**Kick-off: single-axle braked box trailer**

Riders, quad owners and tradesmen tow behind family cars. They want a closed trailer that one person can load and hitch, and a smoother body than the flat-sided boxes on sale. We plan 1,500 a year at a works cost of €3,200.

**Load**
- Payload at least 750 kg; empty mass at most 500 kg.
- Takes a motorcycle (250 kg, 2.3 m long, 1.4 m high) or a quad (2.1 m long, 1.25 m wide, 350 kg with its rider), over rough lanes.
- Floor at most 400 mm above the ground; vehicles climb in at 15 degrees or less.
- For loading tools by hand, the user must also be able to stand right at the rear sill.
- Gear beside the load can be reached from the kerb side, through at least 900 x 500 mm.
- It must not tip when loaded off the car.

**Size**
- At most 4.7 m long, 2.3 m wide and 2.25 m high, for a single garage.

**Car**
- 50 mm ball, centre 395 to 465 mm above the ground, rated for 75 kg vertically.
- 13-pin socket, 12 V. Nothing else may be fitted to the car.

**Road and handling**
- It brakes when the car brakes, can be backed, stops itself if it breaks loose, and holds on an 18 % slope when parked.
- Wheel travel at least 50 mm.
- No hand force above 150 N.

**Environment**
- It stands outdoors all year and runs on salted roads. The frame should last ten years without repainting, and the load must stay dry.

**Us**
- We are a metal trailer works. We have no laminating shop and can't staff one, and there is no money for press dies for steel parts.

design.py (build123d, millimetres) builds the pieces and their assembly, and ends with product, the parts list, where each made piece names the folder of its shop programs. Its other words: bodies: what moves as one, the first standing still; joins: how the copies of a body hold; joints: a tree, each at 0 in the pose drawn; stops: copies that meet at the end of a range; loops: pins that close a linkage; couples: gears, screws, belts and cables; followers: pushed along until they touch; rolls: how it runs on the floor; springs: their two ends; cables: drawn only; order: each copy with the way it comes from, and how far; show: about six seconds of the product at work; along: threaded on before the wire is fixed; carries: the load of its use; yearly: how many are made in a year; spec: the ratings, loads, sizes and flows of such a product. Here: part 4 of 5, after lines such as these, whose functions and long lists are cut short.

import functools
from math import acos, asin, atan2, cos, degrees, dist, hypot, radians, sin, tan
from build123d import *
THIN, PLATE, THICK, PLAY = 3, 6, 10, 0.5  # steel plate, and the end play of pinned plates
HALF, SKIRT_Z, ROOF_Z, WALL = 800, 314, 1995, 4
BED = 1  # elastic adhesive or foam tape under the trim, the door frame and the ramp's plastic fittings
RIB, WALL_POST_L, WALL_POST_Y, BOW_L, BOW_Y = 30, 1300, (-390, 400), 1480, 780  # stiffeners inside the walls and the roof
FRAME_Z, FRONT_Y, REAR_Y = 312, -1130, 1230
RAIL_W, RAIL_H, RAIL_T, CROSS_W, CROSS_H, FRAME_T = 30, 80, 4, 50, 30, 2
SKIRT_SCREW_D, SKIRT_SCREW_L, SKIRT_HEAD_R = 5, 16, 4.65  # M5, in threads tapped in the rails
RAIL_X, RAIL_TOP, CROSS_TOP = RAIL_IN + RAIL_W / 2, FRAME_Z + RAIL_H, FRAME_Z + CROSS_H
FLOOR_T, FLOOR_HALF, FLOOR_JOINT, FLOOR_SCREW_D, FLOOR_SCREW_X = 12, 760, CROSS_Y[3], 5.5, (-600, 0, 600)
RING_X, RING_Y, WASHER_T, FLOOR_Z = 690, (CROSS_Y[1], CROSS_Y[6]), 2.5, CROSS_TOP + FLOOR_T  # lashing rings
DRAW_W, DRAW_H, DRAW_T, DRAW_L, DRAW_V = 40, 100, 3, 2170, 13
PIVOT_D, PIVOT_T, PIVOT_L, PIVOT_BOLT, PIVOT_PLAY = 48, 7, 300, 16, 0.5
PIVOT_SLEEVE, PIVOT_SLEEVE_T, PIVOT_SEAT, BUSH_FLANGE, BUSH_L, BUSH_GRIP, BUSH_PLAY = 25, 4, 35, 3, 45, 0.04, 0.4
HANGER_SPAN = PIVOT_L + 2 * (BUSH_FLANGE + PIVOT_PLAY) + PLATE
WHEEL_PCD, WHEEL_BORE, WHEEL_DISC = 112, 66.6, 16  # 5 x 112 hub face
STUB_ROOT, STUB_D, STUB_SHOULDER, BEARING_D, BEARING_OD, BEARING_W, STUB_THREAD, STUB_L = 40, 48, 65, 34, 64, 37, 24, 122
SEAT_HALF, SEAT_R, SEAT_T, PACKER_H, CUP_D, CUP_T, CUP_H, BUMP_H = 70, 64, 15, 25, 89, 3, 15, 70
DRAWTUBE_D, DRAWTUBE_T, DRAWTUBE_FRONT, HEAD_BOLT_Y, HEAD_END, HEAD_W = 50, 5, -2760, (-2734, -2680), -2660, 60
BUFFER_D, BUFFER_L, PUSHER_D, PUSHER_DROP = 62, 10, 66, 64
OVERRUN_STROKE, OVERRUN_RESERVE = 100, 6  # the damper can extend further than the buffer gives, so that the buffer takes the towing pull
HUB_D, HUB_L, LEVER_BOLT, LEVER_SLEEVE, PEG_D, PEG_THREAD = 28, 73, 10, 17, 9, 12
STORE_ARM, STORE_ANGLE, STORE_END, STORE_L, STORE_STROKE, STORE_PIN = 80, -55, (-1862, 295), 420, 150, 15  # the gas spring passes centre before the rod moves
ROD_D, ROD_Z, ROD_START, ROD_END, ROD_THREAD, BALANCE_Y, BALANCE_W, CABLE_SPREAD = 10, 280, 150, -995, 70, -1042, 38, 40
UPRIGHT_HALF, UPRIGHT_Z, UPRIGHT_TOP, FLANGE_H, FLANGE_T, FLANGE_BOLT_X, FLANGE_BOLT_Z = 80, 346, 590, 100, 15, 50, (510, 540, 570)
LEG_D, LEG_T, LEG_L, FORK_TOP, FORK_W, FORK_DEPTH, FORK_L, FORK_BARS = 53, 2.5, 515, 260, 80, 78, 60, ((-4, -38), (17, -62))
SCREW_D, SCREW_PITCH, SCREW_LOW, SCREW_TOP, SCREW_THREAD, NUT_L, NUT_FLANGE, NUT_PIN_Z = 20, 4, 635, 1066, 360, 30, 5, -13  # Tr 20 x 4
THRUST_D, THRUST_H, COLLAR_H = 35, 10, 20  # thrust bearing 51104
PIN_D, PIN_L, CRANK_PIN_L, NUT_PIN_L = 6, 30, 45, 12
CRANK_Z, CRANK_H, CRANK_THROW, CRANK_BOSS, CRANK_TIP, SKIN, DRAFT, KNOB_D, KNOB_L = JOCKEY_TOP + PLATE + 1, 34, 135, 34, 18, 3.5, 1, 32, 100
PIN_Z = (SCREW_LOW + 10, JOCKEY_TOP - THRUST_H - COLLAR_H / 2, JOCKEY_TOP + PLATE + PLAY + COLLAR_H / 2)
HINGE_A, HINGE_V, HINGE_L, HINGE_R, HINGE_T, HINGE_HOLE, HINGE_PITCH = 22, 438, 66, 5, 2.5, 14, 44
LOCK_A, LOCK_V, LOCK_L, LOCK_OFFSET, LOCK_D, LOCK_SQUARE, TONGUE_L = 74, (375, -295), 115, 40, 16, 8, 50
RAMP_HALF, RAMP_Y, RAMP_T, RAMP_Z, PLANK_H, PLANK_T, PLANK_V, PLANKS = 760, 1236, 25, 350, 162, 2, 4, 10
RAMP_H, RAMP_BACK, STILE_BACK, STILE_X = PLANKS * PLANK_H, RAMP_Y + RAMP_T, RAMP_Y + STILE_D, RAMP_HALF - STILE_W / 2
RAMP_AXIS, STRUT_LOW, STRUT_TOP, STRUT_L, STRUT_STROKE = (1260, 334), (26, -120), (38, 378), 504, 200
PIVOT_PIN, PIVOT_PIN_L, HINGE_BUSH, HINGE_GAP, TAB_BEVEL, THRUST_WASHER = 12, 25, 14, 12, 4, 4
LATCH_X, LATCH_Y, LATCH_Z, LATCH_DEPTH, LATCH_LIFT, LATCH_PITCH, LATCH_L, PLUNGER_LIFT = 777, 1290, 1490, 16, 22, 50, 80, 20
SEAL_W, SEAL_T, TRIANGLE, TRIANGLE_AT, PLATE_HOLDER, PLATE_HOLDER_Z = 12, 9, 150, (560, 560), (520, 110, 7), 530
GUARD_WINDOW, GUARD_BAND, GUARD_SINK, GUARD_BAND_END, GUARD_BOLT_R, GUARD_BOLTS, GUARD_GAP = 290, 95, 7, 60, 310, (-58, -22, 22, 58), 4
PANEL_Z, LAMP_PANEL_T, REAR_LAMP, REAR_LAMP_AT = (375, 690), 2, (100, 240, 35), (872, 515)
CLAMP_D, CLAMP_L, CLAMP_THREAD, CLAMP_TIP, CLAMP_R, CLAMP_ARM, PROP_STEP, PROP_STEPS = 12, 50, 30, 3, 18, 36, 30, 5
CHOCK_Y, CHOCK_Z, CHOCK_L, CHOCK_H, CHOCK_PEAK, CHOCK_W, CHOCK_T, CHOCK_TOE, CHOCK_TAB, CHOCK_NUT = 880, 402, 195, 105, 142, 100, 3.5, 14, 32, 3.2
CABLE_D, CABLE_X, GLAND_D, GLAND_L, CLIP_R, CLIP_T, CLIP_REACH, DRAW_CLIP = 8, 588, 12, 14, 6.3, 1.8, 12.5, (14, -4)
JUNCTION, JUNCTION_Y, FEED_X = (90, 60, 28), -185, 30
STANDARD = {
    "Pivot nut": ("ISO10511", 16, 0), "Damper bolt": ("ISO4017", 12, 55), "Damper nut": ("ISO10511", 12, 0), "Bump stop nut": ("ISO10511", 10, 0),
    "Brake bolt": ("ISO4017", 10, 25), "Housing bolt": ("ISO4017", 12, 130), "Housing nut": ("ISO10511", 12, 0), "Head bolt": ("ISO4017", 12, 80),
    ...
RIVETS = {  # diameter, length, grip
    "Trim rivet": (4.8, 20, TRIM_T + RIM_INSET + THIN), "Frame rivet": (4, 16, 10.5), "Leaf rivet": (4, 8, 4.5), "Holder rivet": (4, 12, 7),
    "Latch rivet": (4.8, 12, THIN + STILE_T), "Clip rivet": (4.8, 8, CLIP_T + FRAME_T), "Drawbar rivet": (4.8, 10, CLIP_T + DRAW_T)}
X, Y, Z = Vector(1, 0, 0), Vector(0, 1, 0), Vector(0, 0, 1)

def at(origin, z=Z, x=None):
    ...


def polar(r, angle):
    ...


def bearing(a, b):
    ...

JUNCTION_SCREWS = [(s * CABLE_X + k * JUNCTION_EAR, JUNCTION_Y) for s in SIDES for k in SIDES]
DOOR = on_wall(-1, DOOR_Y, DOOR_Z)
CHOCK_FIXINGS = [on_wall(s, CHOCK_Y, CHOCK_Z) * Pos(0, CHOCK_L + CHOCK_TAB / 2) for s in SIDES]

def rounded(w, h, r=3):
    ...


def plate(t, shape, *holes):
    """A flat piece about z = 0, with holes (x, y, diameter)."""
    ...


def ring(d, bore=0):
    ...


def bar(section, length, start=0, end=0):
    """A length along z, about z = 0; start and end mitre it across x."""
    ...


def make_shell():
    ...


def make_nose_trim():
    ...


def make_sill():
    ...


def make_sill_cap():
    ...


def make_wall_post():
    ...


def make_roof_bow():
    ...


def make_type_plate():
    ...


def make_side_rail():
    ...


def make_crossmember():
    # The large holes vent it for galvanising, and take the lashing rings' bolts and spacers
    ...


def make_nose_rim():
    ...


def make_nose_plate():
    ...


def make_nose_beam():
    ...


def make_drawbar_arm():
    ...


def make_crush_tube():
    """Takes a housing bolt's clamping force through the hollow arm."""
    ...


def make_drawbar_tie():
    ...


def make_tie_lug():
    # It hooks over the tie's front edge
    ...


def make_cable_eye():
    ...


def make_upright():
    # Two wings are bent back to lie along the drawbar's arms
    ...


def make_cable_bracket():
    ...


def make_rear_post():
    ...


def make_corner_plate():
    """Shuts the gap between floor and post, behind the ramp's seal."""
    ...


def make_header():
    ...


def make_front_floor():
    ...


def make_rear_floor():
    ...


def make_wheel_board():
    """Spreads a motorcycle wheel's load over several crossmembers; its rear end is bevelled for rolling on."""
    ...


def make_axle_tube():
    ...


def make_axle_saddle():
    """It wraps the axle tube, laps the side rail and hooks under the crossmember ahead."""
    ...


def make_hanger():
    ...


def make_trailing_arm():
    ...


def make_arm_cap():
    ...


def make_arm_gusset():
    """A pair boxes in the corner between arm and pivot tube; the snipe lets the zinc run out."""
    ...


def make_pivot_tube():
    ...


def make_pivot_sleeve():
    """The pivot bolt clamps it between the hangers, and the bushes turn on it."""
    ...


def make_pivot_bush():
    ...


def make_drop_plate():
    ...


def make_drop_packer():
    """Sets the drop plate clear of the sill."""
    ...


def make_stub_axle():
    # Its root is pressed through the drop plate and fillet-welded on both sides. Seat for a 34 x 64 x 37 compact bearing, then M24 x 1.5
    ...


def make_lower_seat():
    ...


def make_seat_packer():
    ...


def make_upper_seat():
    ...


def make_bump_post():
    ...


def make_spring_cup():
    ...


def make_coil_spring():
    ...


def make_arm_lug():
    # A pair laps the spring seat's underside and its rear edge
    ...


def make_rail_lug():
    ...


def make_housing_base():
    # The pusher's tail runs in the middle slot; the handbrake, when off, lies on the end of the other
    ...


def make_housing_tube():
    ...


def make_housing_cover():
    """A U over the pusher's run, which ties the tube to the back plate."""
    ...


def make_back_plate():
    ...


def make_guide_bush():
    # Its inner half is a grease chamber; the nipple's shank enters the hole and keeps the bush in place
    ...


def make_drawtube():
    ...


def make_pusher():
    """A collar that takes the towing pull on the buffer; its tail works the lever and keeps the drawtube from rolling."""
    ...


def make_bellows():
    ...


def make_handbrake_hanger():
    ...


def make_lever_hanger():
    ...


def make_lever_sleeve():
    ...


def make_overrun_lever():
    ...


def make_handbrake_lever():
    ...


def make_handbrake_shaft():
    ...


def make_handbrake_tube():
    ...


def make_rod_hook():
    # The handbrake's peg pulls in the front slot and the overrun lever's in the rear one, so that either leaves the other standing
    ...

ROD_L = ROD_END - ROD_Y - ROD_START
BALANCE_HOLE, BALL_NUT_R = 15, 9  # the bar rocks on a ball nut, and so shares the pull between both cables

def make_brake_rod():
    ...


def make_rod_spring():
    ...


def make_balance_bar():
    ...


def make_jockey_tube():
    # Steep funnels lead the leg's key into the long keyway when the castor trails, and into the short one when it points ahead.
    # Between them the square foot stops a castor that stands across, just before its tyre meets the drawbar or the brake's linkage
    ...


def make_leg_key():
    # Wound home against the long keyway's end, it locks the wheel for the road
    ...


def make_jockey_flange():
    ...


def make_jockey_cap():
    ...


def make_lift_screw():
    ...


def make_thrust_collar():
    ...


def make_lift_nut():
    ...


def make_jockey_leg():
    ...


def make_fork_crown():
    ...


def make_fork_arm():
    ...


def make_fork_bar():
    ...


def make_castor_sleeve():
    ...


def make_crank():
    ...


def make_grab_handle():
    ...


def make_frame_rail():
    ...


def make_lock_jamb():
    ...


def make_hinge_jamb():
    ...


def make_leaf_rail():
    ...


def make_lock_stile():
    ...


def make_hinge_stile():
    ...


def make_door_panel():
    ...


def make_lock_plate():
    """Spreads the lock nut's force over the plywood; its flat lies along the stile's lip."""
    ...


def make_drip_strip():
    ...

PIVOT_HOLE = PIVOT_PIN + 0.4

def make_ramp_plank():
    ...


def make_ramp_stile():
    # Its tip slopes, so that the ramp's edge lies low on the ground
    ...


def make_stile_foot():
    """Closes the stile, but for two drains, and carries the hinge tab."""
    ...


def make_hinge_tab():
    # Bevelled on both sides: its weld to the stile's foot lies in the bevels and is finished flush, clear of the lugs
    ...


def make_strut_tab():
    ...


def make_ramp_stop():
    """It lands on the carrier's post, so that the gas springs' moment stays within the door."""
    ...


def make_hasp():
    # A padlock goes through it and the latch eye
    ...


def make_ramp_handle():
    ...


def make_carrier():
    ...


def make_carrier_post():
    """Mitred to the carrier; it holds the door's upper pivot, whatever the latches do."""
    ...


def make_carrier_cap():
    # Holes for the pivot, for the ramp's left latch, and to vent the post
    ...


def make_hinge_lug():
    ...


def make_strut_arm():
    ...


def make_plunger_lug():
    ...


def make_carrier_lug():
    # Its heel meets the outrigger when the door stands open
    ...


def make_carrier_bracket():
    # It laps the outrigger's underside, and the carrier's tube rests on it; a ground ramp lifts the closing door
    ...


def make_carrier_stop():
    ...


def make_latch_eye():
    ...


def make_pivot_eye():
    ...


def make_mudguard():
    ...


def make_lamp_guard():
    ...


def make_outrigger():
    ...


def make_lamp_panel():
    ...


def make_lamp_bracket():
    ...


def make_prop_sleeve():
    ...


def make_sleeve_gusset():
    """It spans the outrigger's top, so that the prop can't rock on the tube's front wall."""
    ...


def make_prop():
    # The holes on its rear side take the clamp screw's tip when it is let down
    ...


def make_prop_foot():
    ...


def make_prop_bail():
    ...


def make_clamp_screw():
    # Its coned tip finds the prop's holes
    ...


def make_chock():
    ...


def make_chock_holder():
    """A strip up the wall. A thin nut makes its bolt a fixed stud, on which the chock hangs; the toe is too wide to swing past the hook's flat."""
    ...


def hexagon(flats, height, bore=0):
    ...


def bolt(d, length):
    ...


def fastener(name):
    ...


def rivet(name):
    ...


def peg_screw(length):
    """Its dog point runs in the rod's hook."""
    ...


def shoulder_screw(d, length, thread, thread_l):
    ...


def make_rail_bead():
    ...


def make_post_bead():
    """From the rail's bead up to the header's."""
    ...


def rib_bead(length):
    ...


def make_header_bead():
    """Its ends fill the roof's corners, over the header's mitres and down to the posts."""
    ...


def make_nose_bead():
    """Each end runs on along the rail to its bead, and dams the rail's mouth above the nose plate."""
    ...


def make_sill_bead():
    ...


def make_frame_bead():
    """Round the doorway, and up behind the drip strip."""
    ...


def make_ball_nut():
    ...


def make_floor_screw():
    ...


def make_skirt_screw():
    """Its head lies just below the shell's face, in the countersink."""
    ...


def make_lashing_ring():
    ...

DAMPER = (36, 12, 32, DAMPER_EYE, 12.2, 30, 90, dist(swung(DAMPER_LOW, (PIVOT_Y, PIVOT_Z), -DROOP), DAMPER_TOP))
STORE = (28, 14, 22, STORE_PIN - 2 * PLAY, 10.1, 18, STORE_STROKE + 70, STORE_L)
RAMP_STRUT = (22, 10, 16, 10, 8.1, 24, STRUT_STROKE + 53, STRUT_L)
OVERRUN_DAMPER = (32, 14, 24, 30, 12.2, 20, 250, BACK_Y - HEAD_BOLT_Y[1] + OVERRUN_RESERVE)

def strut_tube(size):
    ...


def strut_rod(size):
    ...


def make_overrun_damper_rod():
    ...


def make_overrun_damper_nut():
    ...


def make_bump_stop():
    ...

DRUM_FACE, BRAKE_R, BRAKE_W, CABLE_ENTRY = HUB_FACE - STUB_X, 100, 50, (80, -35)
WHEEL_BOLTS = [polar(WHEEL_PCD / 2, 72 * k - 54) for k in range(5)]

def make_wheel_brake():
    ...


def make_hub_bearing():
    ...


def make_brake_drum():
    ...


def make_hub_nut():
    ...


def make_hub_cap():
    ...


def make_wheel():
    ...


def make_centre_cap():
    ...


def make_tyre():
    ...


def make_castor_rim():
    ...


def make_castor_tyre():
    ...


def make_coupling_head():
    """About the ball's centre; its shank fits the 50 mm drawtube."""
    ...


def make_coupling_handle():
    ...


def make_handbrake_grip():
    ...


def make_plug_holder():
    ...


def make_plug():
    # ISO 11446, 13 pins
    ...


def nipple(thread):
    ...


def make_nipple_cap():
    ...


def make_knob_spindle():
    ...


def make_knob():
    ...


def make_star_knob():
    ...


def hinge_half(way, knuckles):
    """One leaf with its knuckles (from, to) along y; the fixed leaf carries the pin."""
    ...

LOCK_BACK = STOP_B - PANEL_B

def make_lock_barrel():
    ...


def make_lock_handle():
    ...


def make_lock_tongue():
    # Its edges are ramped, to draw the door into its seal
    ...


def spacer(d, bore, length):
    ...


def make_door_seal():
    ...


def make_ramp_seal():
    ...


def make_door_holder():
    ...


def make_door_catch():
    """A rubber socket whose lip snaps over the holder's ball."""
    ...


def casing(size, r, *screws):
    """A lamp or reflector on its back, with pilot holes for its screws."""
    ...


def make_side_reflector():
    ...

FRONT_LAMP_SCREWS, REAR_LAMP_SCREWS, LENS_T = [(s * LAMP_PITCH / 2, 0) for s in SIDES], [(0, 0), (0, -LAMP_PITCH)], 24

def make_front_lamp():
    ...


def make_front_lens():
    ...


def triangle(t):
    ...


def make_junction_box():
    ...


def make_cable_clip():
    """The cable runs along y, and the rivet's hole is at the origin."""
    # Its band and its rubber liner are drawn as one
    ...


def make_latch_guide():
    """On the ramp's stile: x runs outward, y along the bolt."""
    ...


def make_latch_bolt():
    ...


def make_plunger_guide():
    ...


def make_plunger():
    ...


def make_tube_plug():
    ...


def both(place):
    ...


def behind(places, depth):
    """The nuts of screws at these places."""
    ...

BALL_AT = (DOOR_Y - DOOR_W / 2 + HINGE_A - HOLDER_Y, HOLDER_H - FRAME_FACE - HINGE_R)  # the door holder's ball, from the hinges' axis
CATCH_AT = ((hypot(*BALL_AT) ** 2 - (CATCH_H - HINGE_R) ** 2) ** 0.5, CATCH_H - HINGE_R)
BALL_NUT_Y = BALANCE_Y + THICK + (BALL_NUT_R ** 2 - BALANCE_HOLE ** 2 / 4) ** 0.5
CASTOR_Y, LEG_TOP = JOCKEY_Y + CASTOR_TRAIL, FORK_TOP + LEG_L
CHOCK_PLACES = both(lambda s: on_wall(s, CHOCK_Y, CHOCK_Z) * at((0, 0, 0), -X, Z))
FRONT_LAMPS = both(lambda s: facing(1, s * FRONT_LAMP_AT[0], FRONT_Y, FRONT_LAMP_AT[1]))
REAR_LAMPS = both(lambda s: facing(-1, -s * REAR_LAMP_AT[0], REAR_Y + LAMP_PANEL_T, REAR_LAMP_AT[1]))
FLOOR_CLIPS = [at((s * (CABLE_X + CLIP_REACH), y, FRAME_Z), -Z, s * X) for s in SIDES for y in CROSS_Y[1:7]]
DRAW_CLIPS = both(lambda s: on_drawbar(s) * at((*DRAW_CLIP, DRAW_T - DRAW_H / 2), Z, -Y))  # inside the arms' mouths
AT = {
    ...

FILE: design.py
    "Chock": [p * Pos(THIN + CHOCK_NUT, 0) for p in CHOCK_PLACES],
    "Chock bolt": behind(CHOCK_FIXINGS, WALL),
    "Chock nut": [p * Pos(0, 0, THIN) for p in CHOCK_FIXINGS],
    "Star knob": [p * Pos(0, 0, THIN + CHOCK_NUT + CHOCK_T) for p in CHOCK_FIXINGS],
    "Front lamp": FRONT_LAMPS,
    "Front lens": FRONT_LAMPS,
    "Rear lamp": REAR_LAMPS,
    "Junction box": both(lambda s: at((s * CABLE_X, JUNCTION_Y, CROSS_TOP), -Z, X)),
    "Cable clip": FLOOR_CLIPS + DRAW_CLIPS,
    "Clip rivet": [p * Pos(0, 0, CLIP_T) for p in FLOOR_CLIPS],
    "Drawbar rivet": behind(DRAW_CLIPS, DRAW_T),
    "Front lamp screw": behind([p * Pos(*hole) for p in FRONT_LAMPS for hole in FRONT_LAMP_SCREWS], PLATE),
    "Lamp screw": behind([p * Pos(*hole) for p in REAR_LAMPS for hole in REAR_LAMP_SCREWS], LAMP_PANEL_T) + [at((*p, CROSS_TOP - THIN), -Z) for p in JUNCTION_SCREWS]}

# Nuts: the screw that each one sits on, and how far below its head
for nut, screw, grip in [
        ("Pivot nut", "Pivot bolt", HANGER_SPAN + PLATE), ("Bump stop nut", "Bump stop", SEAT_T),
        ("Housing nut", "Housing bolt", PLATE + DRAW_H), ("Head nut", "Head bolt", HEAD_W), ("Overrun damper nut", "Overrun damper rod", THICK),
        ("Back nut", "Back bolt", PLATE + THICK), ("Jockey nut", "Jockey bolt", THICK + FLANGE_T),
        ("Castor nut", "Castor bolt", FORK_W), ("Knob nut", "Knob spindle", SKIN), ("Grab nut", "Grab bolt", 12), ("Ring nut", "Ring bolt", THIN + FLOOR_Z - FRAME_Z + WASHER_T),
        ("Ramp nut", "Ramp bolt", PIVOT_PIN_L), ("Swing nut", "Swing bolt", PIVOT_PIN_L), ("Strut nut", "Strut bolt", 2 * THICK + 2 * PLAY)]:
    AT[nut] = behind(AT[screw], grip)


def copies(name, piece=None):
    piece = piece or (fastener(name) if name in STANDARD else rivet(name))
    return [place * piece for place in AT[name]]

if __name__ == "__main__":
    assembly = Compound(children=[
        *copies("Side rail", make_side_rail()),  # Side rail
        *copies("Crossmember", make_crossmember()),  # Crossmember
        *copies("Nose rim", make_nose_rim()),  # Nose rim
        *copies("Nose plate", make_nose_plate()),  # Nose plate
        *copies("Nose beam", make_nose_beam()),  # Nose beam
        *copies("Drawbar arm", make_drawbar_arm()),  # Drawbar arm
        *copies("Crush tube", make_crush_tube()),  # Crush tube
        *copies("Drawbar tie", make_drawbar_tie()),  # Drawbar tie
        *copies("Tie lug", make_tie_lug()),  # Tie lug
        *copies("Cable eye", make_cable_eye()),  # Cable eye
        *copies("Upright", make_upright()),  # Upright
        *copies("Cable bracket", make_cable_bracket()),  # Cable bracket
        *copies("Axle tube", make_axle_tube()),  # Axle tube
        *copies("Axle saddle", make_axle_saddle()),  # Axle saddle
        *copies("Hanger", make_hanger()),  # Hanger
        *copies("Upper seat", make_upper_seat()),  # Upper seat
        *copies("Bump post", make_bump_post()),  # Bump post
        *copies("Spring cup", make_spring_cup()),  # Spring cup
        *copies("Rail lug", make_rail_lug()),  # Rail lug
        *copies("Rear post", make_rear_post()),  # Rear post
        *copies("Corner plate", make_corner_plate()),  # Corner plate
        *copies("Header", make_header()),  # Header
        *copies("Outrigger", make_outrigger()),  # Outrigger
        *copies("Lamp guard", make_lamp_guard()),  # Lamp guard
        *copies("Lamp panel", make_lamp_panel()),  # Lamp panel
        *copies("Lamp bracket", make_lamp_bracket()),  # Lamp bracket
        *copies("Prop sleeve", make_prop_sleeve()),  # Prop sleeve
        *copies("Sleeve gusset", make_sleeve_gusset()),  # Sleeve gusset
        *copies("Weld nut", hexagon(19, 10, CLAMP_D)),  # Weld nut
        *copies("Latch eye", make_latch_eye()),  # Latch eye
        *copies("Pivot eye", make_pivot_eye()),  # Pivot eye
        *copies("Carrier stop", make_carrier_stop()),  # Carrier stop
        *copies("Carrier bracket", make_carrier_bracket()),  # Carrier bracket
        *copies("Trailing arm", make_trailing_arm()),  # Trailing arm
        *copies("Arm cap", make_arm_cap()),  # Arm cap
        *copies("Arm gusset", make_arm_gusset()),  # Arm gusset
        *copies("Pivot tube", make_pivot_tube()),  # Pivot tube
        *copies("Drop packer", make_drop_packer()),  # Drop packer
        *copies("Drop plate", make_drop_plate()),  # Drop plate
        *copies("Stub axle", make_stub_axle()),  # Stub axle
        *copies("Lower seat", make_lower_seat()),  # Lower seat
        *copies("Seat packer", make_seat_packer()),  # Seat packer
        *copies("Arm lug", make_arm_lug()),  # Arm lug
        *copies("Pivot bush", make_pivot_bush()),  # Pivot bush
        *copies("Pivot sleeve", make_pivot_sleeve()),  # Pivot sleeve
        *copies("Pivot bolt", bolt(PIVOT_BOLT, 340)),  # Pivot bolt
        *copies("Bump stop", make_bump_stop()),  # Bump stop
        *copies("Coil spring", make_coil_spring()),  # Coil spring
        *copies("Damper", strut_tube(DAMPER)),  # Damper
        *copies("Damper rod", strut_rod(DAMPER)),  # Damper rod
        *copies("Damper bolt"),  # Damper bolt
        *copies("Wheel brake", make_wheel_brake()),  # Wheel brake
        *copies("Brake bolt"),  # Brake bolt
        *copies("Hub bearing", make_hub_bearing()),  # Hub bearing
        *copies("Brake drum", make_brake_drum()),  # Brake drum
        *copies("Hub nut", make_hub_nut()),  # Hub nut
        *copies("Hub cap", make_hub_cap()),  # Hub cap
        *copies("Wheel", make_wheel()),  # Wheel
        *copies("Tyre", make_tyre()),  # Tyre
        *copies("Centre cap", make_centre_cap()),  # Centre cap
        *copies("Wheel bolt", bolt(12, WHEEL_DISC + 12)),  # Wheel bolt
        *copies("Housing base", make_housing_base()),  # Housing base
        *copies("Housing tube", make_housing_tube()),  # Housing tube
        *copies("Housing cover", make_housing_cover()),  # Housing cover
        *copies("Back plate", make_back_plate()),  # Back plate
        *copies("Back bolt"),  # Back bolt
        *copies("Handbrake hanger", make_handbrake_hanger()),  # Handbrake hanger
        *copies("Lever hanger", make_lever_hanger()),  # Lever hanger
        *copies("Guide bush", make_guide_bush()),  # Guide bush
        *copies("Bush nipple", nipple(9)),  # Bush nipple
        *copies("Nipple cap", make_nipple_cap()),  # Nipple cap
        *copies("Drawtube", make_drawtube()),  # Drawtube
        *copies("Pusher", make_pusher()),  # Pusher
        *copies("Buffer", spacer(BUFFER_D, DRAWTUBE_D - PLAY, BUFFER_L)),  # Buffer
        *copies("Overrun damper", strut_tube(OVERRUN_DAMPER)),  # Overrun damper
        *copies("Overrun damper rod", make_overrun_damper_rod()),  # Overrun damper rod
        *copies("Bellows", make_bellows()),  # Bellows
        *copies("Coupling head", make_coupling_head()),  # Coupling head
        *copies("Coupling handle", make_coupling_handle()),  # Coupling handle
        *copies("Head bolt"),  # Head bolt
        *copies("Overrun lever", make_overrun_lever()),  # Overrun lever
        *copies("Lever sleeve", make_lever_sleeve()),  # Lever sleeve
        *copies("Peg screw", peg_screw(20)),  # Peg screw
        *copies("Handbrake lever", make_handbrake_lever()),  # Handbrake lever
        *copies("Handbrake shaft", make_handbrake_shaft()),  # Handbrake shaft
        *copies("Shaft washer", spacer(37, 21, THIN)),  # Shaft washer
        *copies("Shaft pin", spacer(PIN_D, 3.6, PIN_L)),  # Shaft pin
        *copies("Handbrake peg", peg_screw(16)),  # Handbrake peg
        *copies("Handbrake tube", make_handbrake_tube()),  # Handbrake tube
        *copies("Handbrake grip", make_handbrake_grip()),  # Handbrake grip
        *copies("Lever bolt"),  # Lever bolt
        *copies("Housing bolt"),  # Housing bolt
        *copies("Rod hook", make_rod_hook()),  # Rod hook
        *copies("Brake rod", make_brake_rod()),  # Brake rod
        *copies("Rod spring", make_rod_spring()),  # Rod spring
        *copies("Balance bar", make_balance_bar()),  # Balance bar
        *copies("Ball nut", make_ball_nut()),  # Ball nut

        *copies("Balance nut"),  # Balance nut
        *copies("Handbrake strut", strut_tube(STORE)),  # Handbrake strut
        *copies("Handbrake strut rod", strut_rod(STORE)),  # Handbrake strut rod
        *copies("Strut pin", shoulder_screw(10, STORE_PIN, 8, THICK)),  # Strut pin
        *copies("Plug holder", make_plug_holder()),  # Plug holder
        *copies("Holder screw"),  # Holder screw
        *copies("Plug", make_plug()),  # Plug
        *copies("Jockey tube", make_jockey_tube()),  # Jockey tube
        *copies("Jockey flange", make_jockey_flange()),  # Jockey flange
        *copies("Jockey cap", make_jockey_cap()),  # Jockey cap
        *copies("Jockey bolt"),  # Jockey bolt
        *copies("Grease nipple", nipple(5.5)),  # Grease nipple
        *copies("Lift screw", make_lift_screw()),  # Lift screw
        *copies("Lift nut", make_lift_nut()),  # Lift nut
        *copies("Thrust collar", make_thrust_collar()),  # Thrust collar
        *copies("Thrust bearing", bar(ring(THRUST_D, SCREW_D + 0.2), THRUST_H / 2)),  # Thrust bearing
        *copies("Spring pin", spacer(PIN_D, 3.6, PIN_L)),  # Spring pin
        *copies("Crank pin", spacer(PIN_D, 3.6, CRANK_PIN_L)),  # Crank pin
        *copies("Nut pin", spacer(PIN_D, 3.6, NUT_PIN_L)),  # Nut pin
        *copies("Jockey leg", make_jockey_leg()),  # Jockey leg
        *copies("Leg key", make_leg_key()),  # Leg key
        *copies("Fork crown", make_fork_crown()),  # Fork crown
        *copies("Fork arm", make_fork_arm()),  # Fork arm
        *copies("Fork bar", make_fork_bar()),  # Fork bar
        *copies("Castor sleeve", make_castor_sleeve()),  # Castor sleeve

        *copies("Castor rim", make_castor_rim()),  # Castor rim
        *copies("Castor tyre", make_castor_tyre()),  # Castor tyre
        *copies("Castor bolt"),  # Castor bolt
        *copies("Crank", make_crank()),  # Crank
        *copies("Knob spindle", make_knob_spindle()),  # Knob spindle
        *copies("Knob", make_knob()),  # Knob
        *copies("Grab handle", make_grab_handle()),  # Grab handle
        *copies("Grab bolt"),  # Grab bolt
        *copies("Front floor", make_front_floor()),  # Front floor
        *copies("Rear floor", make_rear_floor()),  # Rear floor
        *copies("Wheel board", make_wheel_board()),  # Wheel board
        *copies("Floor screw", make_floor_screw()),  # Floor screw
        *copies("Lashing ring", make_lashing_ring()),  # Lashing ring
        *copies("Ring bolt"),  # Ring bolt
        *copies("Ring spacer", spacer(16, 10.5, CROSS_H - FRAME_T)),  # Ring spacer
        *copies("Ring washer", spacer(30, 10.5, WASHER_T)),  # Ring washer
        *copies("Shell", make_shell()),  # Shell
        *copies("Rail bead", make_rail_bead()),  # Rail bead
        *copies("Post bead", make_post_bead()),  # Post bead
        *copies("Header bead", make_header_bead()),  # Header bead
        *copies("Nose bead", make_nose_bead()),  # Nose bead
        *copies("Skirt screw", make_skirt_screw()),  # Skirt screw
        *copies("Wall bead", rib_bead(WALL_POST_L)),  # Wall bead
        *copies("Wall post", make_wall_post()),  # Wall post
        *copies("Bow bead", rib_bead(BOW_L)),  # Bow bead
        *copies("Roof bow", make_roof_bow()),  # Roof bow
        *copies("Nose trim", make_nose_trim()),  # Nose trim
        *copies("Trim rivet"),  # Trim rivet
        *copies("Sill bead", make_sill_bead()),  # Sill bead
        *copies("Sill", make_sill()),  # Sill
        *copies("Sill cap", make_sill_cap()),  # Sill cap
        *copies("Type plate", make_type_plate()),  # Type plate
        *copies("Frame bead", make_frame_bead()),  # Frame bead
        *copies("Frame rail", make_frame_rail()),  # Frame rail
        *copies("Lock jamb", make_lock_jamb()),  # Lock jamb
        *copies("Hinge jamb", make_hinge_jamb()),  # Hinge jamb
        *copies("Leaf rail", make_leaf_rail()),  # Leaf rail
        *copies("Lock stile", make_lock_stile()),  # Lock stile
        *copies("Hinge stile", make_hinge_stile()),  # Hinge stile
        *copies("Door panel", make_door_panel()),  # Door panel
        *copies("Door seal", make_door_seal()),  # Door seal
        *copies("Drip strip", make_drip_strip()),  # Drip strip
        *copies("Hinge", hinge_half(1, [(-HINGE_L / 2, -11.2), (11.2, HINGE_L / 2)])),  # Hinge
        *copies("Hinge leaf", hinge_half(-1, [(-11, 11)])),  # Hinge leaf
        *copies("Frame rivet"),  # Frame rivet
        *copies("Leaf rivet"),  # Leaf rivet
        *copies("Lock barrel", make_lock_barrel()),  # Lock barrel
        *copies("Lock handle", make_lock_handle()),  # Lock handle
        *copies("Lock tongue", make_lock_tongue()),  # Lock tongue
        *copies("Tongue screw"),  # Tongue screw
        *copies("Lock plate", make_lock_plate()),  # Lock plate
        *copies("Lock nut"),  # Lock nut
        *copies("Door holder", make_door_holder()),  # Door holder
        *copies("Door catch", make_door_catch()),  # Door catch
        *copies("Holder rivet"),  # Holder rivet
        *copies("Side reflector", make_side_reflector()),  # Side reflector
        *copies("Carrier", make_carrier()),  # Carrier
        *copies("Carrier post", make_carrier_post()),  # Carrier post
        *copies("Carrier cap", make_carrier_cap()),  # Carrier cap
        *copies("Carrier lug", make_carrier_lug()),  # Carrier lug
        *copies("Plunger lug", make_plunger_lug()),  # Plunger lug
        *copies("Hinge lug", make_hinge_lug()),  # Hinge lug
        *copies("Strut arm", make_strut_arm()),  # Strut arm
        *copies("Swing bolt", shoulder_screw(PIVOT_PIN, PIVOT_PIN_L, 10, 16)),  # Swing bolt
        *copies("Thrust washer", spacer(24, PIVOT_HOLE, THRUST_WASHER)),  # Thrust washer
        *copies("Plunger guide", make_plunger_guide()),  # Plunger guide
        *copies("Plunger", make_plunger()),  # Plunger
        *copies("Ramp plank", make_ramp_plank()),  # Ramp plank
        *copies("Ramp stile", make_ramp_stile()),  # Ramp stile
        *copies("Stile foot", make_stile_foot()),  # Stile foot
        *copies("Hinge tab", make_hinge_tab()),  # Hinge tab
        *copies("Hinge bush", spacer(HINGE_BUSH + BUSH_GRIP, PIVOT_PIN + 0.06, THICK)),  # Hinge bush
        *copies("Strut tab", make_strut_tab()),  # Strut tab
        *copies("Ramp stop", make_ramp_stop()),  # Ramp stop
        *copies("Hasp", make_hasp()),  # Hasp
        *copies("Ramp handle", make_ramp_handle()),  # Ramp handle
        *copies("Ramp bolt", shoulder_screw(PIVOT_PIN, PIVOT_PIN_L, 10, 16)),  # Ramp bolt
        *copies("Ramp strut", strut_tube(RAMP_STRUT)),  # Ramp strut
        *copies("Ramp strut rod", strut_rod(RAMP_STRUT)),  # Ramp strut rod
        *copies("Strut bolt"),  # Strut bolt
        *copies("Latch guide", make_latch_guide()),  # Latch guide
        *copies("Latch bolt", make_latch_bolt()),  # Latch bolt
        *copies("Latch rivet"),  # Latch rivet
        *copies("Ramp seal", make_ramp_seal()),  # Ramp seal
        *copies("Triangle tape", triangle(BED)),  # Triangle tape
        *copies("Triangle", triangle(PLATE - BED)),  # Triangle
        *copies("Holder tape", plate(BED, rounded(*PLATE_HOLDER[:2], 8))),  # Holder tape
        *copies("Plate holder", casing(PLATE_HOLDER, 8)),  # Plate holder
        *copies("Mudguard", make_mudguard()),  # Mudguard
        *copies("Spacer", spacer(18, 6.4, GUARD_GAP)),  # Spacer
        *copies("Mudguard bolt"),  # Mudguard bolt
        *copies("Mudguard nut"),  # Mudguard nut
        *copies("Tube plug", make_tube_plug()),  # Tube plug
        *copies("Prop", make_prop()),  # Prop
        *copies("Prop foot", make_prop_foot()),  # Prop foot
        *copies("Prop bail", make_prop_bail()),  # Prop bail
        *copies("Clamp screw", make_clamp_screw()),  # Clamp screw
        *copies("Chock holder", make_chock_holder()),  # Chock holder
        *copies("Chock", make_chock()),  # Chock
        *copies("Chock bolt"),  # Chock bolt
        *copies("Chock nut"),  # Chock nut
        *copies("Star knob", make_star_knob()),  # Star knob
        *copies("Front lamp", make_front_lamp()),  # Front lamp
        *copies("Front lens", make_front_lens()),  # Front lens
        *copies("Rear lamp", casing(REAR_LAMP, 12, *REAR_LAMP_SCREWS)),  # Rear lamp
        *copies("Junction box", make_junction_box()),  # Junction box
        *copies("Cable clip", make_cable_clip()),  # Cable clip
        *copies("Clip rivet"),  # Clip rivet
        *copies("Drawbar rivet"),  # Drawbar rivet
        *copies("Front lamp screw"),  # Front lamp screw
        *copies("Lamp screw"),  # Lamp screw
        *copies("Pivot nut"),  # Pivot nut
        *copies("Damper nut"),  # Damper nut
        *copies("Bump stop nut"),  # Bump stop nut
        *copies("Housing nut"),  # Housing nut
        *copies("Head nut"),  # Head nut
        *copies("Overrun damper nut", make_overrun_damper_nut()),  # Overrun damper nut
        *copies("Back nut"),  # Back nut
        *copies("Jockey nut"),  # Jockey nut
        *copies("Castor nut"),  # Castor nut
        *copies("Knob nut"),  # Knob nut
        *copies("Grab nut"),  # Grab nut
        *copies("Ring nut"),  # Ring nut
        *copies("Ramp nut"),  # Ramp nut
        *copies("Swing nut"),  # Swing nut
        *copies("Strut nut"),  # Strut nut
    ])


# ---- The product
STEEL, STRONG, ALLOY, ZINC, FLAKE, BLACK, GREEN = "mild steel S235", "structural steel S355", "aluminium 6063-T6", "zinc steel", "zinc flake steel", "black plastic", "#566038 paint"
CHASSIS = ["Side rail", "Crossmember", "Nose rim", "Nose plate", "Nose beam", "Drawbar arm", "Crush tube", "Axle tube", "Axle saddle", "Drawbar tie", "Tie lug", "Cable eye", "Upright", "Cable bracket",
           "Hanger", "Upper seat", "Bump post", "Spring cup", "Rail lug", "Rear post", "Header", "Corner plate", "Outrigger", "Lamp guard", "Lamp panel", "Lamp bracket", "Prop sleeve",
           "Sleeve gusset", "Latch eye", "Pivot eye", "Carrier stop", "Carrier bracket"]
ARM = ["Trailing arm", "Arm cap", "Pivot tube", "Arm gusset", "Drop packer", "Drop plate", "Stub axle", "Seat packer", "Lower seat", "Arm lug"]
HOUSING = ["Housing base", "Housing tube", "Housing cover", "Back plate", "Handbrake hanger", "Lever hanger"]
CARRIER_PIECES = ["Carrier", "Carrier post", "Carrier lug", "Plunger lug", "Hinge lug", "Strut arm", "Carrier cap"]
RAMP = ["Ramp plank", "Ramp stile", "Stile foot", "Hinge tab", "Strut tab", "Ramp stop", "Hasp", "Ramp handle"]
LEG = ["Jockey leg", "Leg key", "Fork crown", "Fork arm", "Fork bar"]
PROP = ["Prop", "Prop foot", "Prop bail"]
FRAME = ["Frame rail", "Lock jamb", "Hinge jamb"]
LEAF = ["Leaf rail", "Lock stile", "Hinge stile"]
BEADS = {"Rail bead": "Side rail", "Post bead": "Rear post", "Header bead": "Header", "Nose bead": "Nose rim"}
RIB_BEADS = {"Wall bead": "Wall post", "Bow bead": "Roof bow"}
LOADED = ["Side rail", "Crossmember", "Nose beam", "Drawbar arm", "Crush tube", "Axle tube", "Axle saddle", "Bump post", "Hanger", "Upright", "Cable bracket", "Outrigger", "Lamp bracket", "Carrier bracket", "Carrier lug",
          "Housing base", "Drawtube", "Pusher", "Handbrake lever", "Handbrake shaft", "Handbrake tube", "Brake rod", "Rod hook", "Balance bar", "Lift screw", "Pivot sleeve", *ARM]
MADE = [
    (STRONG, ZINC, LOADED),
    (STEEL, ZINC, [name for name in CHASSIS + HOUSING + CARRIER_PIECES + LEG + PROP if name not in LOADED]),
    (STEEL, ZINC, ["Jockey tube", "Jockey flange", "Jockey cap", "Thrust collar", "Castor sleeve", "Lever sleeve", "Clamp screw", "Chock holder", "Lock plate"]),
    ("cast steel", ZINC, ["Overrun lever"]),
    ("spring steel", "black paint", ["Coil spring"]),
    ("stainless steel 304", "stainless steel", ["Rod spring"]),
    ("phosphor bronze", "bronze", ["Lift nut"]),
    (ALLOY, "aluminium", ["Nose trim", "Sill", "Wall post", "Roof bow", *FRAME, *LEAF, "Ramp plank"]),
    ("aluminium 6061-T6", "aluminium", ["Ramp stile", "Stile foot", "Hinge tab", "Strut tab", "Ramp stop", "Hasp"]),
    ("aluminium 6061-T4", "aluminium", ["Ramp handle"]),
    ("aluminium 5052-H32", "aluminium", ["Type plate"]),
    ("polyester GRP", GREEN, ["Shell"]),
    ("plywood", GREEN, ["Door panel"]),
    ("plywood", "#3b2a20 paint", ["Front floor", "Rear floor", "Wheel board"]),
    ("PA6-GF30", BLACK, ["Crank", "Grab handle"]),
    ("PA6", BLACK, ["Pivot bush"]),
    ("acetal (POM)", BLACK, ["Guide bush"]),
    ("PP", BLACK, ["Chock", "Mudguard"]),
    ("PVC", BLACK, ["Drip strip", "Sill cap"]),
    ("rubber EPDM", "black rubber", ["Bellows"])]
BOUGHT = {  # a unit as it is sold: its pieces, each with material, finish and grams
    "hexagon weld nut DIN 929 M12": [("Weld nut", STEEL, ZINC, 14)],
    "hexagon bolt ISO 4014 M16 x 340, 8.8": [("Pivot bolt", STEEL, ZINC, 570)],
    "rubber bump stop 56 x 70, M10 stud": [("Bump stop", "rubber", "black rubber", 160)],
    "hydraulic suspension damper, eyes 12, with rebound stop": [("Damper", STEEL, "black paint", 550), ("Damper rod", STEEL, "chrome", 250)],
    "wheel brake 200 x 50 with shoes, expander and auto-reverse, 750 kg": [("Wheel brake", STEEL, "black paint", 2900)],
    "brake drum 200 x 50, 5 x 112, with compact bearing 34 x 64 x 37": [("Hub bearing", "bearing steel 100Cr6", "steel", 200), ("Brake drum", "cast iron", "black paint", 6000)],
    # The hub nut clamps the inner ring, Hub bearing, to the stub's shoulder; the outer ring is drawn as part of the drum
    "self-locking flange nut M24 x 1.5": [("Hub nut", STEEL, ZINC, 70)],
    "grease cap 56": [("Hub cap", STEEL, ZINC, 45)],
    "alloy wheel 5.5 J x 14, 5 x 112, with tyre 175/70 R14 C": [("Wheel", "aluminium A356", "aluminium", 7000), ("Tyre", "rubber", "black rubber", 7800), ("Centre cap", "ABS", BLACK, 25)],
    "wheel bolt M12 x 1.5 x 28": [("Wheel bolt", STEEL, "blackened steel", 45)],
    f"overrun damper, gas spring, stroke {OVERRUN_STROKE}, length {OVERRUN_DAMPER[-1]}, 270 N": [("Overrun damper", STEEL, "black paint", 750), ("Overrun damper rod", STEEL, "chrome", 280)],
    "ball coupling 50 with sprung jaw and locking handle, 1300 kg": [("Coupling head", STEEL, ZINC, 1500), ("Coupling handle", STEEL, ZINC, 200)],
    "nylon-insert lock nut M10, 8.5 high, stainless A2": [("Overrun damper nut", "stainless steel 304", "stainless steel", 9)],
    **{f"hexagon screw with dog point M12 x {length}, 8.8": [(name, STEEL, ZINC, length + 12)] for name, length in (("Peg screw", 20), ("Handbrake peg", 16))},
    f"gas spring's eye pin: shoulder 10 x {STORE_PIN}, M8 x 10, stainless A4-80": [("Strut pin", "stainless steel 316", "stainless steel", 23)],
    f"shoulder screw {PIVOT_PIN} x {PIVOT_PIN_L}, M10, ISO 7379, zinc flake": [("Ramp bolt", "alloy steel 12.9", FLAKE, 47)],
    "wrapped composite bush 12 x 14 x 10": [("Hinge bush", "phosphor bronze", "bronze", 3)],
    "nylon spacer 12.4 x 24 x 4": [("Thrust washer", "PA6", BLACK, 2)],
    "polyurethane buffer ring 62 x 50 x 10, 90 Shore A": [("Buffer", "rubber", "black rubber", 13)],
    **{f"polyurethane adhesive, {grams} g": [(name, "rubber", "black rubber", grams)] for name, grams in (
        ("Rail bead", 470), ("Post bead", 95), ("Header bead", 240), ("Nose bead", 340), ("Wall bead", 120), ("Bow bead", 135), ("Sill bead", 235), ("Frame bead", 100))},
    "ball nut M10": [("Ball nut", STEEL, ZINC, 15)],
    "cranked lever grip for tube 22": [("Handbrake grip", "TPE", BLACK, 90)],
    f"gas spring 14/28 with flat eyes, stroke {STORE_STROKE}, length {STORE_L}, 2100 N": [("Handbrake strut", STEEL, "black paint", 380), ("Handbrake strut rod", STEEL, "chrome", 290)],
    f"gas spring 10/22 with flat eyes, stroke {STRUT_STROKE}, length {STRUT_L}, 1000 N, damped both ways": [("Ramp strut", STEEL, "black paint", 209), ("Ramp strut rod", STEEL, "chrome", 175)],
    "parking holder for a 13-pin plug": [("Plug holder", "PA6", BLACK, 45)],
    "13-pin trailer plug ISO 11446, 12 V, with two seven-core cables": [("Plug", "PA6", BLACK, 110)],
    "straight grease nipple M6": [("Grease nipple", STEEL, ZINC, 3)],
    "straight grease nipple M6, long thread 9, with dust cap": [("Bush nipple", STEEL, ZINC, 4), ("Nipple cap", "TPE", "#c0201a plastic", 1)],
    "axial bearing 20 x 35 x 10": [("Thrust bearing", "bearing steel 100Cr6", "steel", 19)],
    **{f"slotted spring pin ISO 8752 {PIN_D} x {length}, heavy duty": [(name, "spring steel", "blackened steel", round(length / 7))]
       for name, length in (("Spring pin", PIN_L), ("Crank pin", CRANK_PIN_L), ("Nut pin", NUT_PIN_L))},
    "solid rubber wheel 225 x 60 on a steel rim, bore 20, 250 kg": [("Castor rim", STEEL, ZINC, 650), ("Castor tyre", "rubber", "black rubber", 1050)],
    "revolving handle 32 x 100, M8 stud": [("Knob spindle", STEEL, ZINC, 65), ("Knob", "PA6", BLACK, 60)],
    "countersunk self-drilling floor screw 5.5 x 25": [("Floor screw", STEEL, ZINC, 4)],
    f"countersunk screw ISO 7046 M{SKIRT_SCREW_D} x {SKIRT_SCREW_L}": [("Skirt screw", STEEL, ZINC, 3)],
    "folding lashing ring, 400 daN, hole 11": [("Lashing ring", STEEL, ZINC, 90)],
    "hollow foam door seal 11 x 9.5, 40 N a metre, self-adhesive": [("Door seal", "foam", "black rubber", 50)],
    "hollow foam ramp seal 12 x 9, 40 N a metre, self-adhesive": [("Ramp seal", "foam", "black rubber", 70)],
    "stainless flap hinge 66 x 40": [("Hinge", "stainless steel 304", "stainless steel", 55), ("Hinge leaf", "stainless steel 304", "stainless steel", 30)],
    "quarter-turn lever lock, M16 x 1.5, square 8": [("Lock barrel", "zinc", "chrome", 25), ("Lock handle", "zinc", "chrome", 160)],
    "ramped cam for a quarter-turn lock, square 8, 50 long": [("Lock tongue", STEEL, ZINC, 30)],
    "steel spacer 10.5 x 16 x 28": [("Ring spacer", STEEL, ZINC, 25)],
    "large washer ISO 7093 M10, 30 x 2.5": [("Ring washer", STEEL, ZINC, 12)],
    "rubber-lined steel cable clip 8, hole 5.3": [("Cable clip", STEEL, "black rubber", 6)],
    "door holder stud 22 x 35, ball 16": [("Door holder", "zinc", "chrome", 50)],
    "rubber socket for a door holder, ball 16, 60 N": [("Door catch", "rubber", "#c8c8c8 plastic", 8)],
    "amber side reflector 70 x 45, self-adhesive": [("Side reflector", "acrylic", "#f29a12 plastic", 30)],
    "weld-on spring plunger 12, lift 20, with hold-back notch": [("Plunger guide", STEEL, ZINC, 110), ("Plunger", "stainless steel 304", "stainless steel", 110)],
    "spring-loaded bolt 12, lift 22, with hold-back notch": [("Latch guide", STEEL, ZINC, 250), ("Latch bolt", STEEL, ZINC, 150)],
    "red reflecting triangle 150, on 1 mm foam tape": [("Triangle", "acrylic", "#c0201a plastic", 55), ("Triangle tape", "foam", "black rubber", 5)],
    "number plate holder 520 x 110 with LED lamp 12 V 1 W, on 1 mm foam tape": [("Plate holder", "ABS", BLACK, 150), ("Holder tape", "foam", "black rubber", 30)],
    "nylon spacer 6.4 x 18 x 4": [("Spacer", "PA6", BLACK, 1)],
    "ribbed end plug for tube 25 x 25": [("Tube plug", "HDPE", BLACK, 4)],
    "star knob 32, M6 threaded bush, DIN 6336": [("Star knob", "PA6", BLACK, 12)],
    "white LED position lamp 12 V 1 W, with cable gland": [("Front lamp", "ABS", "#3a3a3a plastic", 50), ("Front lens", "acrylic", "white plastic", 20)],
    "LED rear lamp 12 V 6 W: tail, stop, indicator, fog and reverse, with sealed socket": [("Rear lamp", "acrylic", "#c0201a plastic", 350)],
    "junction box with 8 terminals and 6 glands, IP65": [("Junction box", "PP", BLACK, 110)]}

THREADS = {  # male, diameter, pitch, from and to along z
    "Weld nut": [(False, CLAMP_D, 1.75, 0, 10)], "Pivot bolt": [(True, PIVOT_BOLT, 2, -296, -340)], "Bump stop": [(True, 10, 1.5, 0, -SEAT_T - 16)],
    "Hub nut": [(False, STUB_THREAD, 1.5, 0, 17)], "Stub axle": [(True, STUB_THREAD, 1.5, STUB_SHOULDER + BEARING_W + 2, STUB_L)], "Wheel bolt": [(True, 12, 1.5, 0, -WHEEL_DISC - 12)],
    "Brake drum": [(False, 12, 1.5, DRUM_FACE - 12, DRUM_FACE, *p) for p in WHEEL_BOLTS], "Overrun damper rod": [(True, 10, 1.5, 0, -THICK - 9)],
    "Overrun damper nut": [(False, 10, 1.5, 0, 8.5)], "Grease nipple": [(True, 6, 1, 0, -5.5)], "Bush nipple": [(True, 6, 1, 0, -9)],
    "Lift screw": [(True, SCREW_D, SCREW_PITCH, 0, SCREW_THREAD)], "Lift nut": [(False, SCREW_D, SCREW_PITCH, NUT_FLANGE - NUT_L, NUT_FLANGE)], "Knob spindle": [(True, 8, 1.25, 0, -SKIN - 12)],
    "Floor screw": [(True, FLOOR_SCREW_D, -1.8, -3, -25)], "Skirt screw": [(True, SKIRT_SCREW_D, 0.8, -3, SKIRT_HEAD_R - FLOOR_SCREW_D - SKIRT_SCREW_L)], "Lock barrel": [(True, LOCK_D, 1.5, 0, LOCK_BACK + 0.3)], "Lock handle": [(False, 5, 0.8, LOCK_BACK - THIN, LOCK_BACK + 10)],
    "Ball nut": [(False, ROD_D, 1.5, -7, PLATE)], "Brake rod": [(True, ROD_D, 1.5, ROD_L - ROD_THREAD, ROD_L)], "Clamp screw": [(True, CLAMP_D, 1.75, 0, CLAMP_THREAD)], "Star knob": [(False, 6, 1, 0, 12)],
    "Peg screw": [(True, PEG_THREAD, 1.75, 0, PLATE - 20)], "Handbrake peg": [(True, PEG_THREAD, 1.75, 0, PLATE - 16)], "Strut pin": [(True, 8, 1.25, -STORE_PIN, -STORE_PIN - THICK)],
    "Ramp bolt": [(True, 10, 1.5, -PIVOT_PIN_L, -PIVOT_PIN_L - 16)]}

pieces = {name: {"folder": name.lower().replace(" ", "_"), "material": material, "finish": finish} for material, finish, names in MADE for name in names}
pieces |= {name: {"bought": unit, "material": material, "finish": finish, "grams": grams} for unit, parts in BOUGHT.items() for name, material, finish, grams in parts}

pieces |= {name: {"bought": f"{standard} {'' if standard == 'TAPPING' else 'M'}{d}" + (f"x{length}" if length else ""), "finish": FLAKE} for name, (standard, d, length) in STANDARD.items()}
pieces |= {name: {"bought": f"blind rivet {d} x {length}, dome, aluminium", "material": "aluminium", "finish": "aluminium", "grams": 1, "set": True} for name, (d, length, _) in RIVETS.items()}
pieces["Latch rivet"] |= {"bought": "blind rivet 4.8 x 12, dome, stainless", "material": "stainless steel 304", "finish": "stainless steel", "grams": 3}
for name in ("Strut bolt", "Strut nut"):  # A2, as noble as the gas springs' eyes
    pieces[name] |= {"material": "stainless steel 304", "finish": "stainless steel"}
pieces["Wheel"]["inside"] = "black paint"
for name, threads in THREADS.items():
    pieces[name]["threads"] = [{"male": male, "d": d, "pitch": pitch, "from": [*(xy or (0, 0)), a], "to": [*(xy or (0, 0)), b]} for male, d, pitch, a, b, *xy in threads]
pieces |= {"Swing bolt": pieces["Ramp bolt"], "Shaft pin": pieces["Spring pin"], "Shaft washer": {"bought": "ISO7089 M20"}}


def every(*names):
    return [copy for name in names for copy in ([f"{name}-{i + 1}" for i in range(len(AT[name]))] if name in AT else [name])]


def half(k, *names):
    """The copies on the right (k = 0) or on the left (k = 1)."""
    return [copy for name in names for n in [len(AT[name]) // 2] for copy in every(name)[k * n:(k + 1) * n]]


def joined(kind, *pairs):
    """Each copy of the first with its share of the second's copies, or with all of them if a third entry says so."""
    joins = []
    for a, b, *to_all in pairs:
        a, b = sorted((every(a), every(b)), key=len)
        joins += [[p, q, kind] for i, q in enumerate(b) for p in (a if to_all else [a[i * len(a) // len(b)]])]
    return joins


def put(*names, way=None, travel=120):
    """One step a copy, from along its own z, from a given way, or from its own side of the trailer ("out" or "in")."""
    steps = []
    for copy in every(*names):
        name, k = copy.rsplit("-", 1)
        place = AT[name][int(k) - 1]
        side = 1 if 2 * int(k) > len(AT[name]) else -1
        heading = Plane(place).z_dir if way is None else {"out": side * X, "in": -side * X}[way] if isinstance(way, str) else way
        steps.append({"put": [copy], "from": list(heading), "travel": travel})
    return steps


def unit(*names, way, travel=120):
    """The parts of one bought unit, in one step."""
    return [{"put": list(names), "from": list(way), "travel": travel}]


def poured(*names):
    return [{"put": [bead], "in_place": "poured"} for bead in every(*names)]


def group(name, steps, way=Z, travel=300, path=None):
    return [{"group": name, "steps": steps}, {"put": ["@" + name], **({"path": [list(move) for move in path]} if path else {"from": list(way), "travel": travel})}]


def joint(name, kind, on, point, axis, limits=None, **more):
    return {"name": name, "type": kind, "on": on, "moves": name, "at": list(point), "axis": list(axis), **({"range": list(limits)} if limits else {}), **more}


def strut(name, on, to, x, a, b):
    """A damper or gas spring, with its tube's eye at a and its rod's at b."""
    joints.extend([joint(name, "hinge", on, (x, *a), X), joint(name + " rod", "slide", name, (x, *b), (0, *polar(1, bearing(a, b))))])
    loops.append({"between": [name + " rod", to], "at": [x, *b], "axis": list(X)})


def stop(name, value, a, b):
    return {"joint": name, "at": value, "between": [a, b]}


def cable(d, finish, *points):
    return {"d": d, "finish": finish, "through": [[body, list(point), list(Vector(way).normalized())] for body, point, way in points]}


ROCK = bearing((0, 0), (BALL_NUT_Y - BALANCE_Y, BALANCE_HOLE / 2)) - degrees(asin(ROD_D / hypot(2 * (BALL_NUT_Y - BALANCE_Y), BALANCE_HOLE)))
LEG_DOWN = LEG_TOP + NUT_FLANGE - NUT_L - PIN_Z[0] - PIN_D / 2
DOOR_OPEN = 180 - bearing((0, 0), BALL_AT) - bearing((0, 0), CATCH_AT)
RAMP_TIP = (RAMP_BACK - RAMP_AXIS[0], RAMP_Z + RAMP_H - RAMP_AXIS[1])
RAMP_OPEN = bearing((0, 0), RAMP_TIP) + degrees(asin(RAMP_AXIS[1] / hypot(*RAMP_TIP)))
DOOR_UP, DOOR_OUT = Plane(DOOR).y_dir, Plane(DOOR).z_dir
UNLOCKED, UNLATCHED = {"upper lock": 90, "lower lock": 90}, {"right latch": LATCH_LIFT, "left latch": LATCH_LIFT}

bodies = {
    "frame": [],
    "drawtube": every("Drawtube", "Pusher", "Buffer", "Overrun damper", "Coupling head", "Head bolt", "Head nut"),
    "coupling handle": every("Coupling handle"),
    "brake lever": every("Overrun lever", "Peg screw"),
    "brake rod": every("Rod hook", "Brake rod", "Ball nut", "Balance nut"),
    "handbrake": every("Handbrake lever", "Handbrake shaft", "Shaft washer", "Shaft pin", "Handbrake peg", "Handbrake tube", "Handbrake grip", "Strut pin-2", "Strut pin-3"),
    "balance bar": every("Balance bar"),
    "handbrake strut": every("Handbrake strut"),
    "handbrake strut rod": every("Handbrake strut rod"),
    "crank": every("Lift screw", "Thrust collar", "Thrust bearing-1", "Spring pin", "Crank pin", "Crank", "Knob spindle", "Knob nut"),
    "knob": every("Knob"),
    "jockey leg": every(*LEG, "Lift nut", "Nut pin", "Castor sleeve", "Castor bolt", "Castor nut"),
    "castor": every("Castor rim", "Castor tyre"),
    "side door": every(*LEAF, "Door panel", "Hinge leaf", "Leaf rivet", "Lock barrel", "Lock plate", "Lock nut", "Side reflector-1", "Door catch"),
    "upper lock": half(0, "Lock handle", "Lock tongue", "Tongue screw"),
    "lower lock": half(1, "Lock handle", "Lock tongue", "Tongue screw"),
    "plunger": every("Plunger"),
    "carrier": every(*CARRIER_PIECES, "Plunger guide", "Ramp bolt", "Ramp nut", "Strut bolt-1", "Strut bolt-2", "Strut nut-1", "Strut nut-2"),
    "ramp": every(*RAMP, "Hinge bush", "Latch guide", "Latch rivet", "Triangle", "Triangle tape", "Plate holder", "Holder tape", "Strut bolt-3", "Strut bolt-4", "Strut nut-3", "Strut nut-4")}
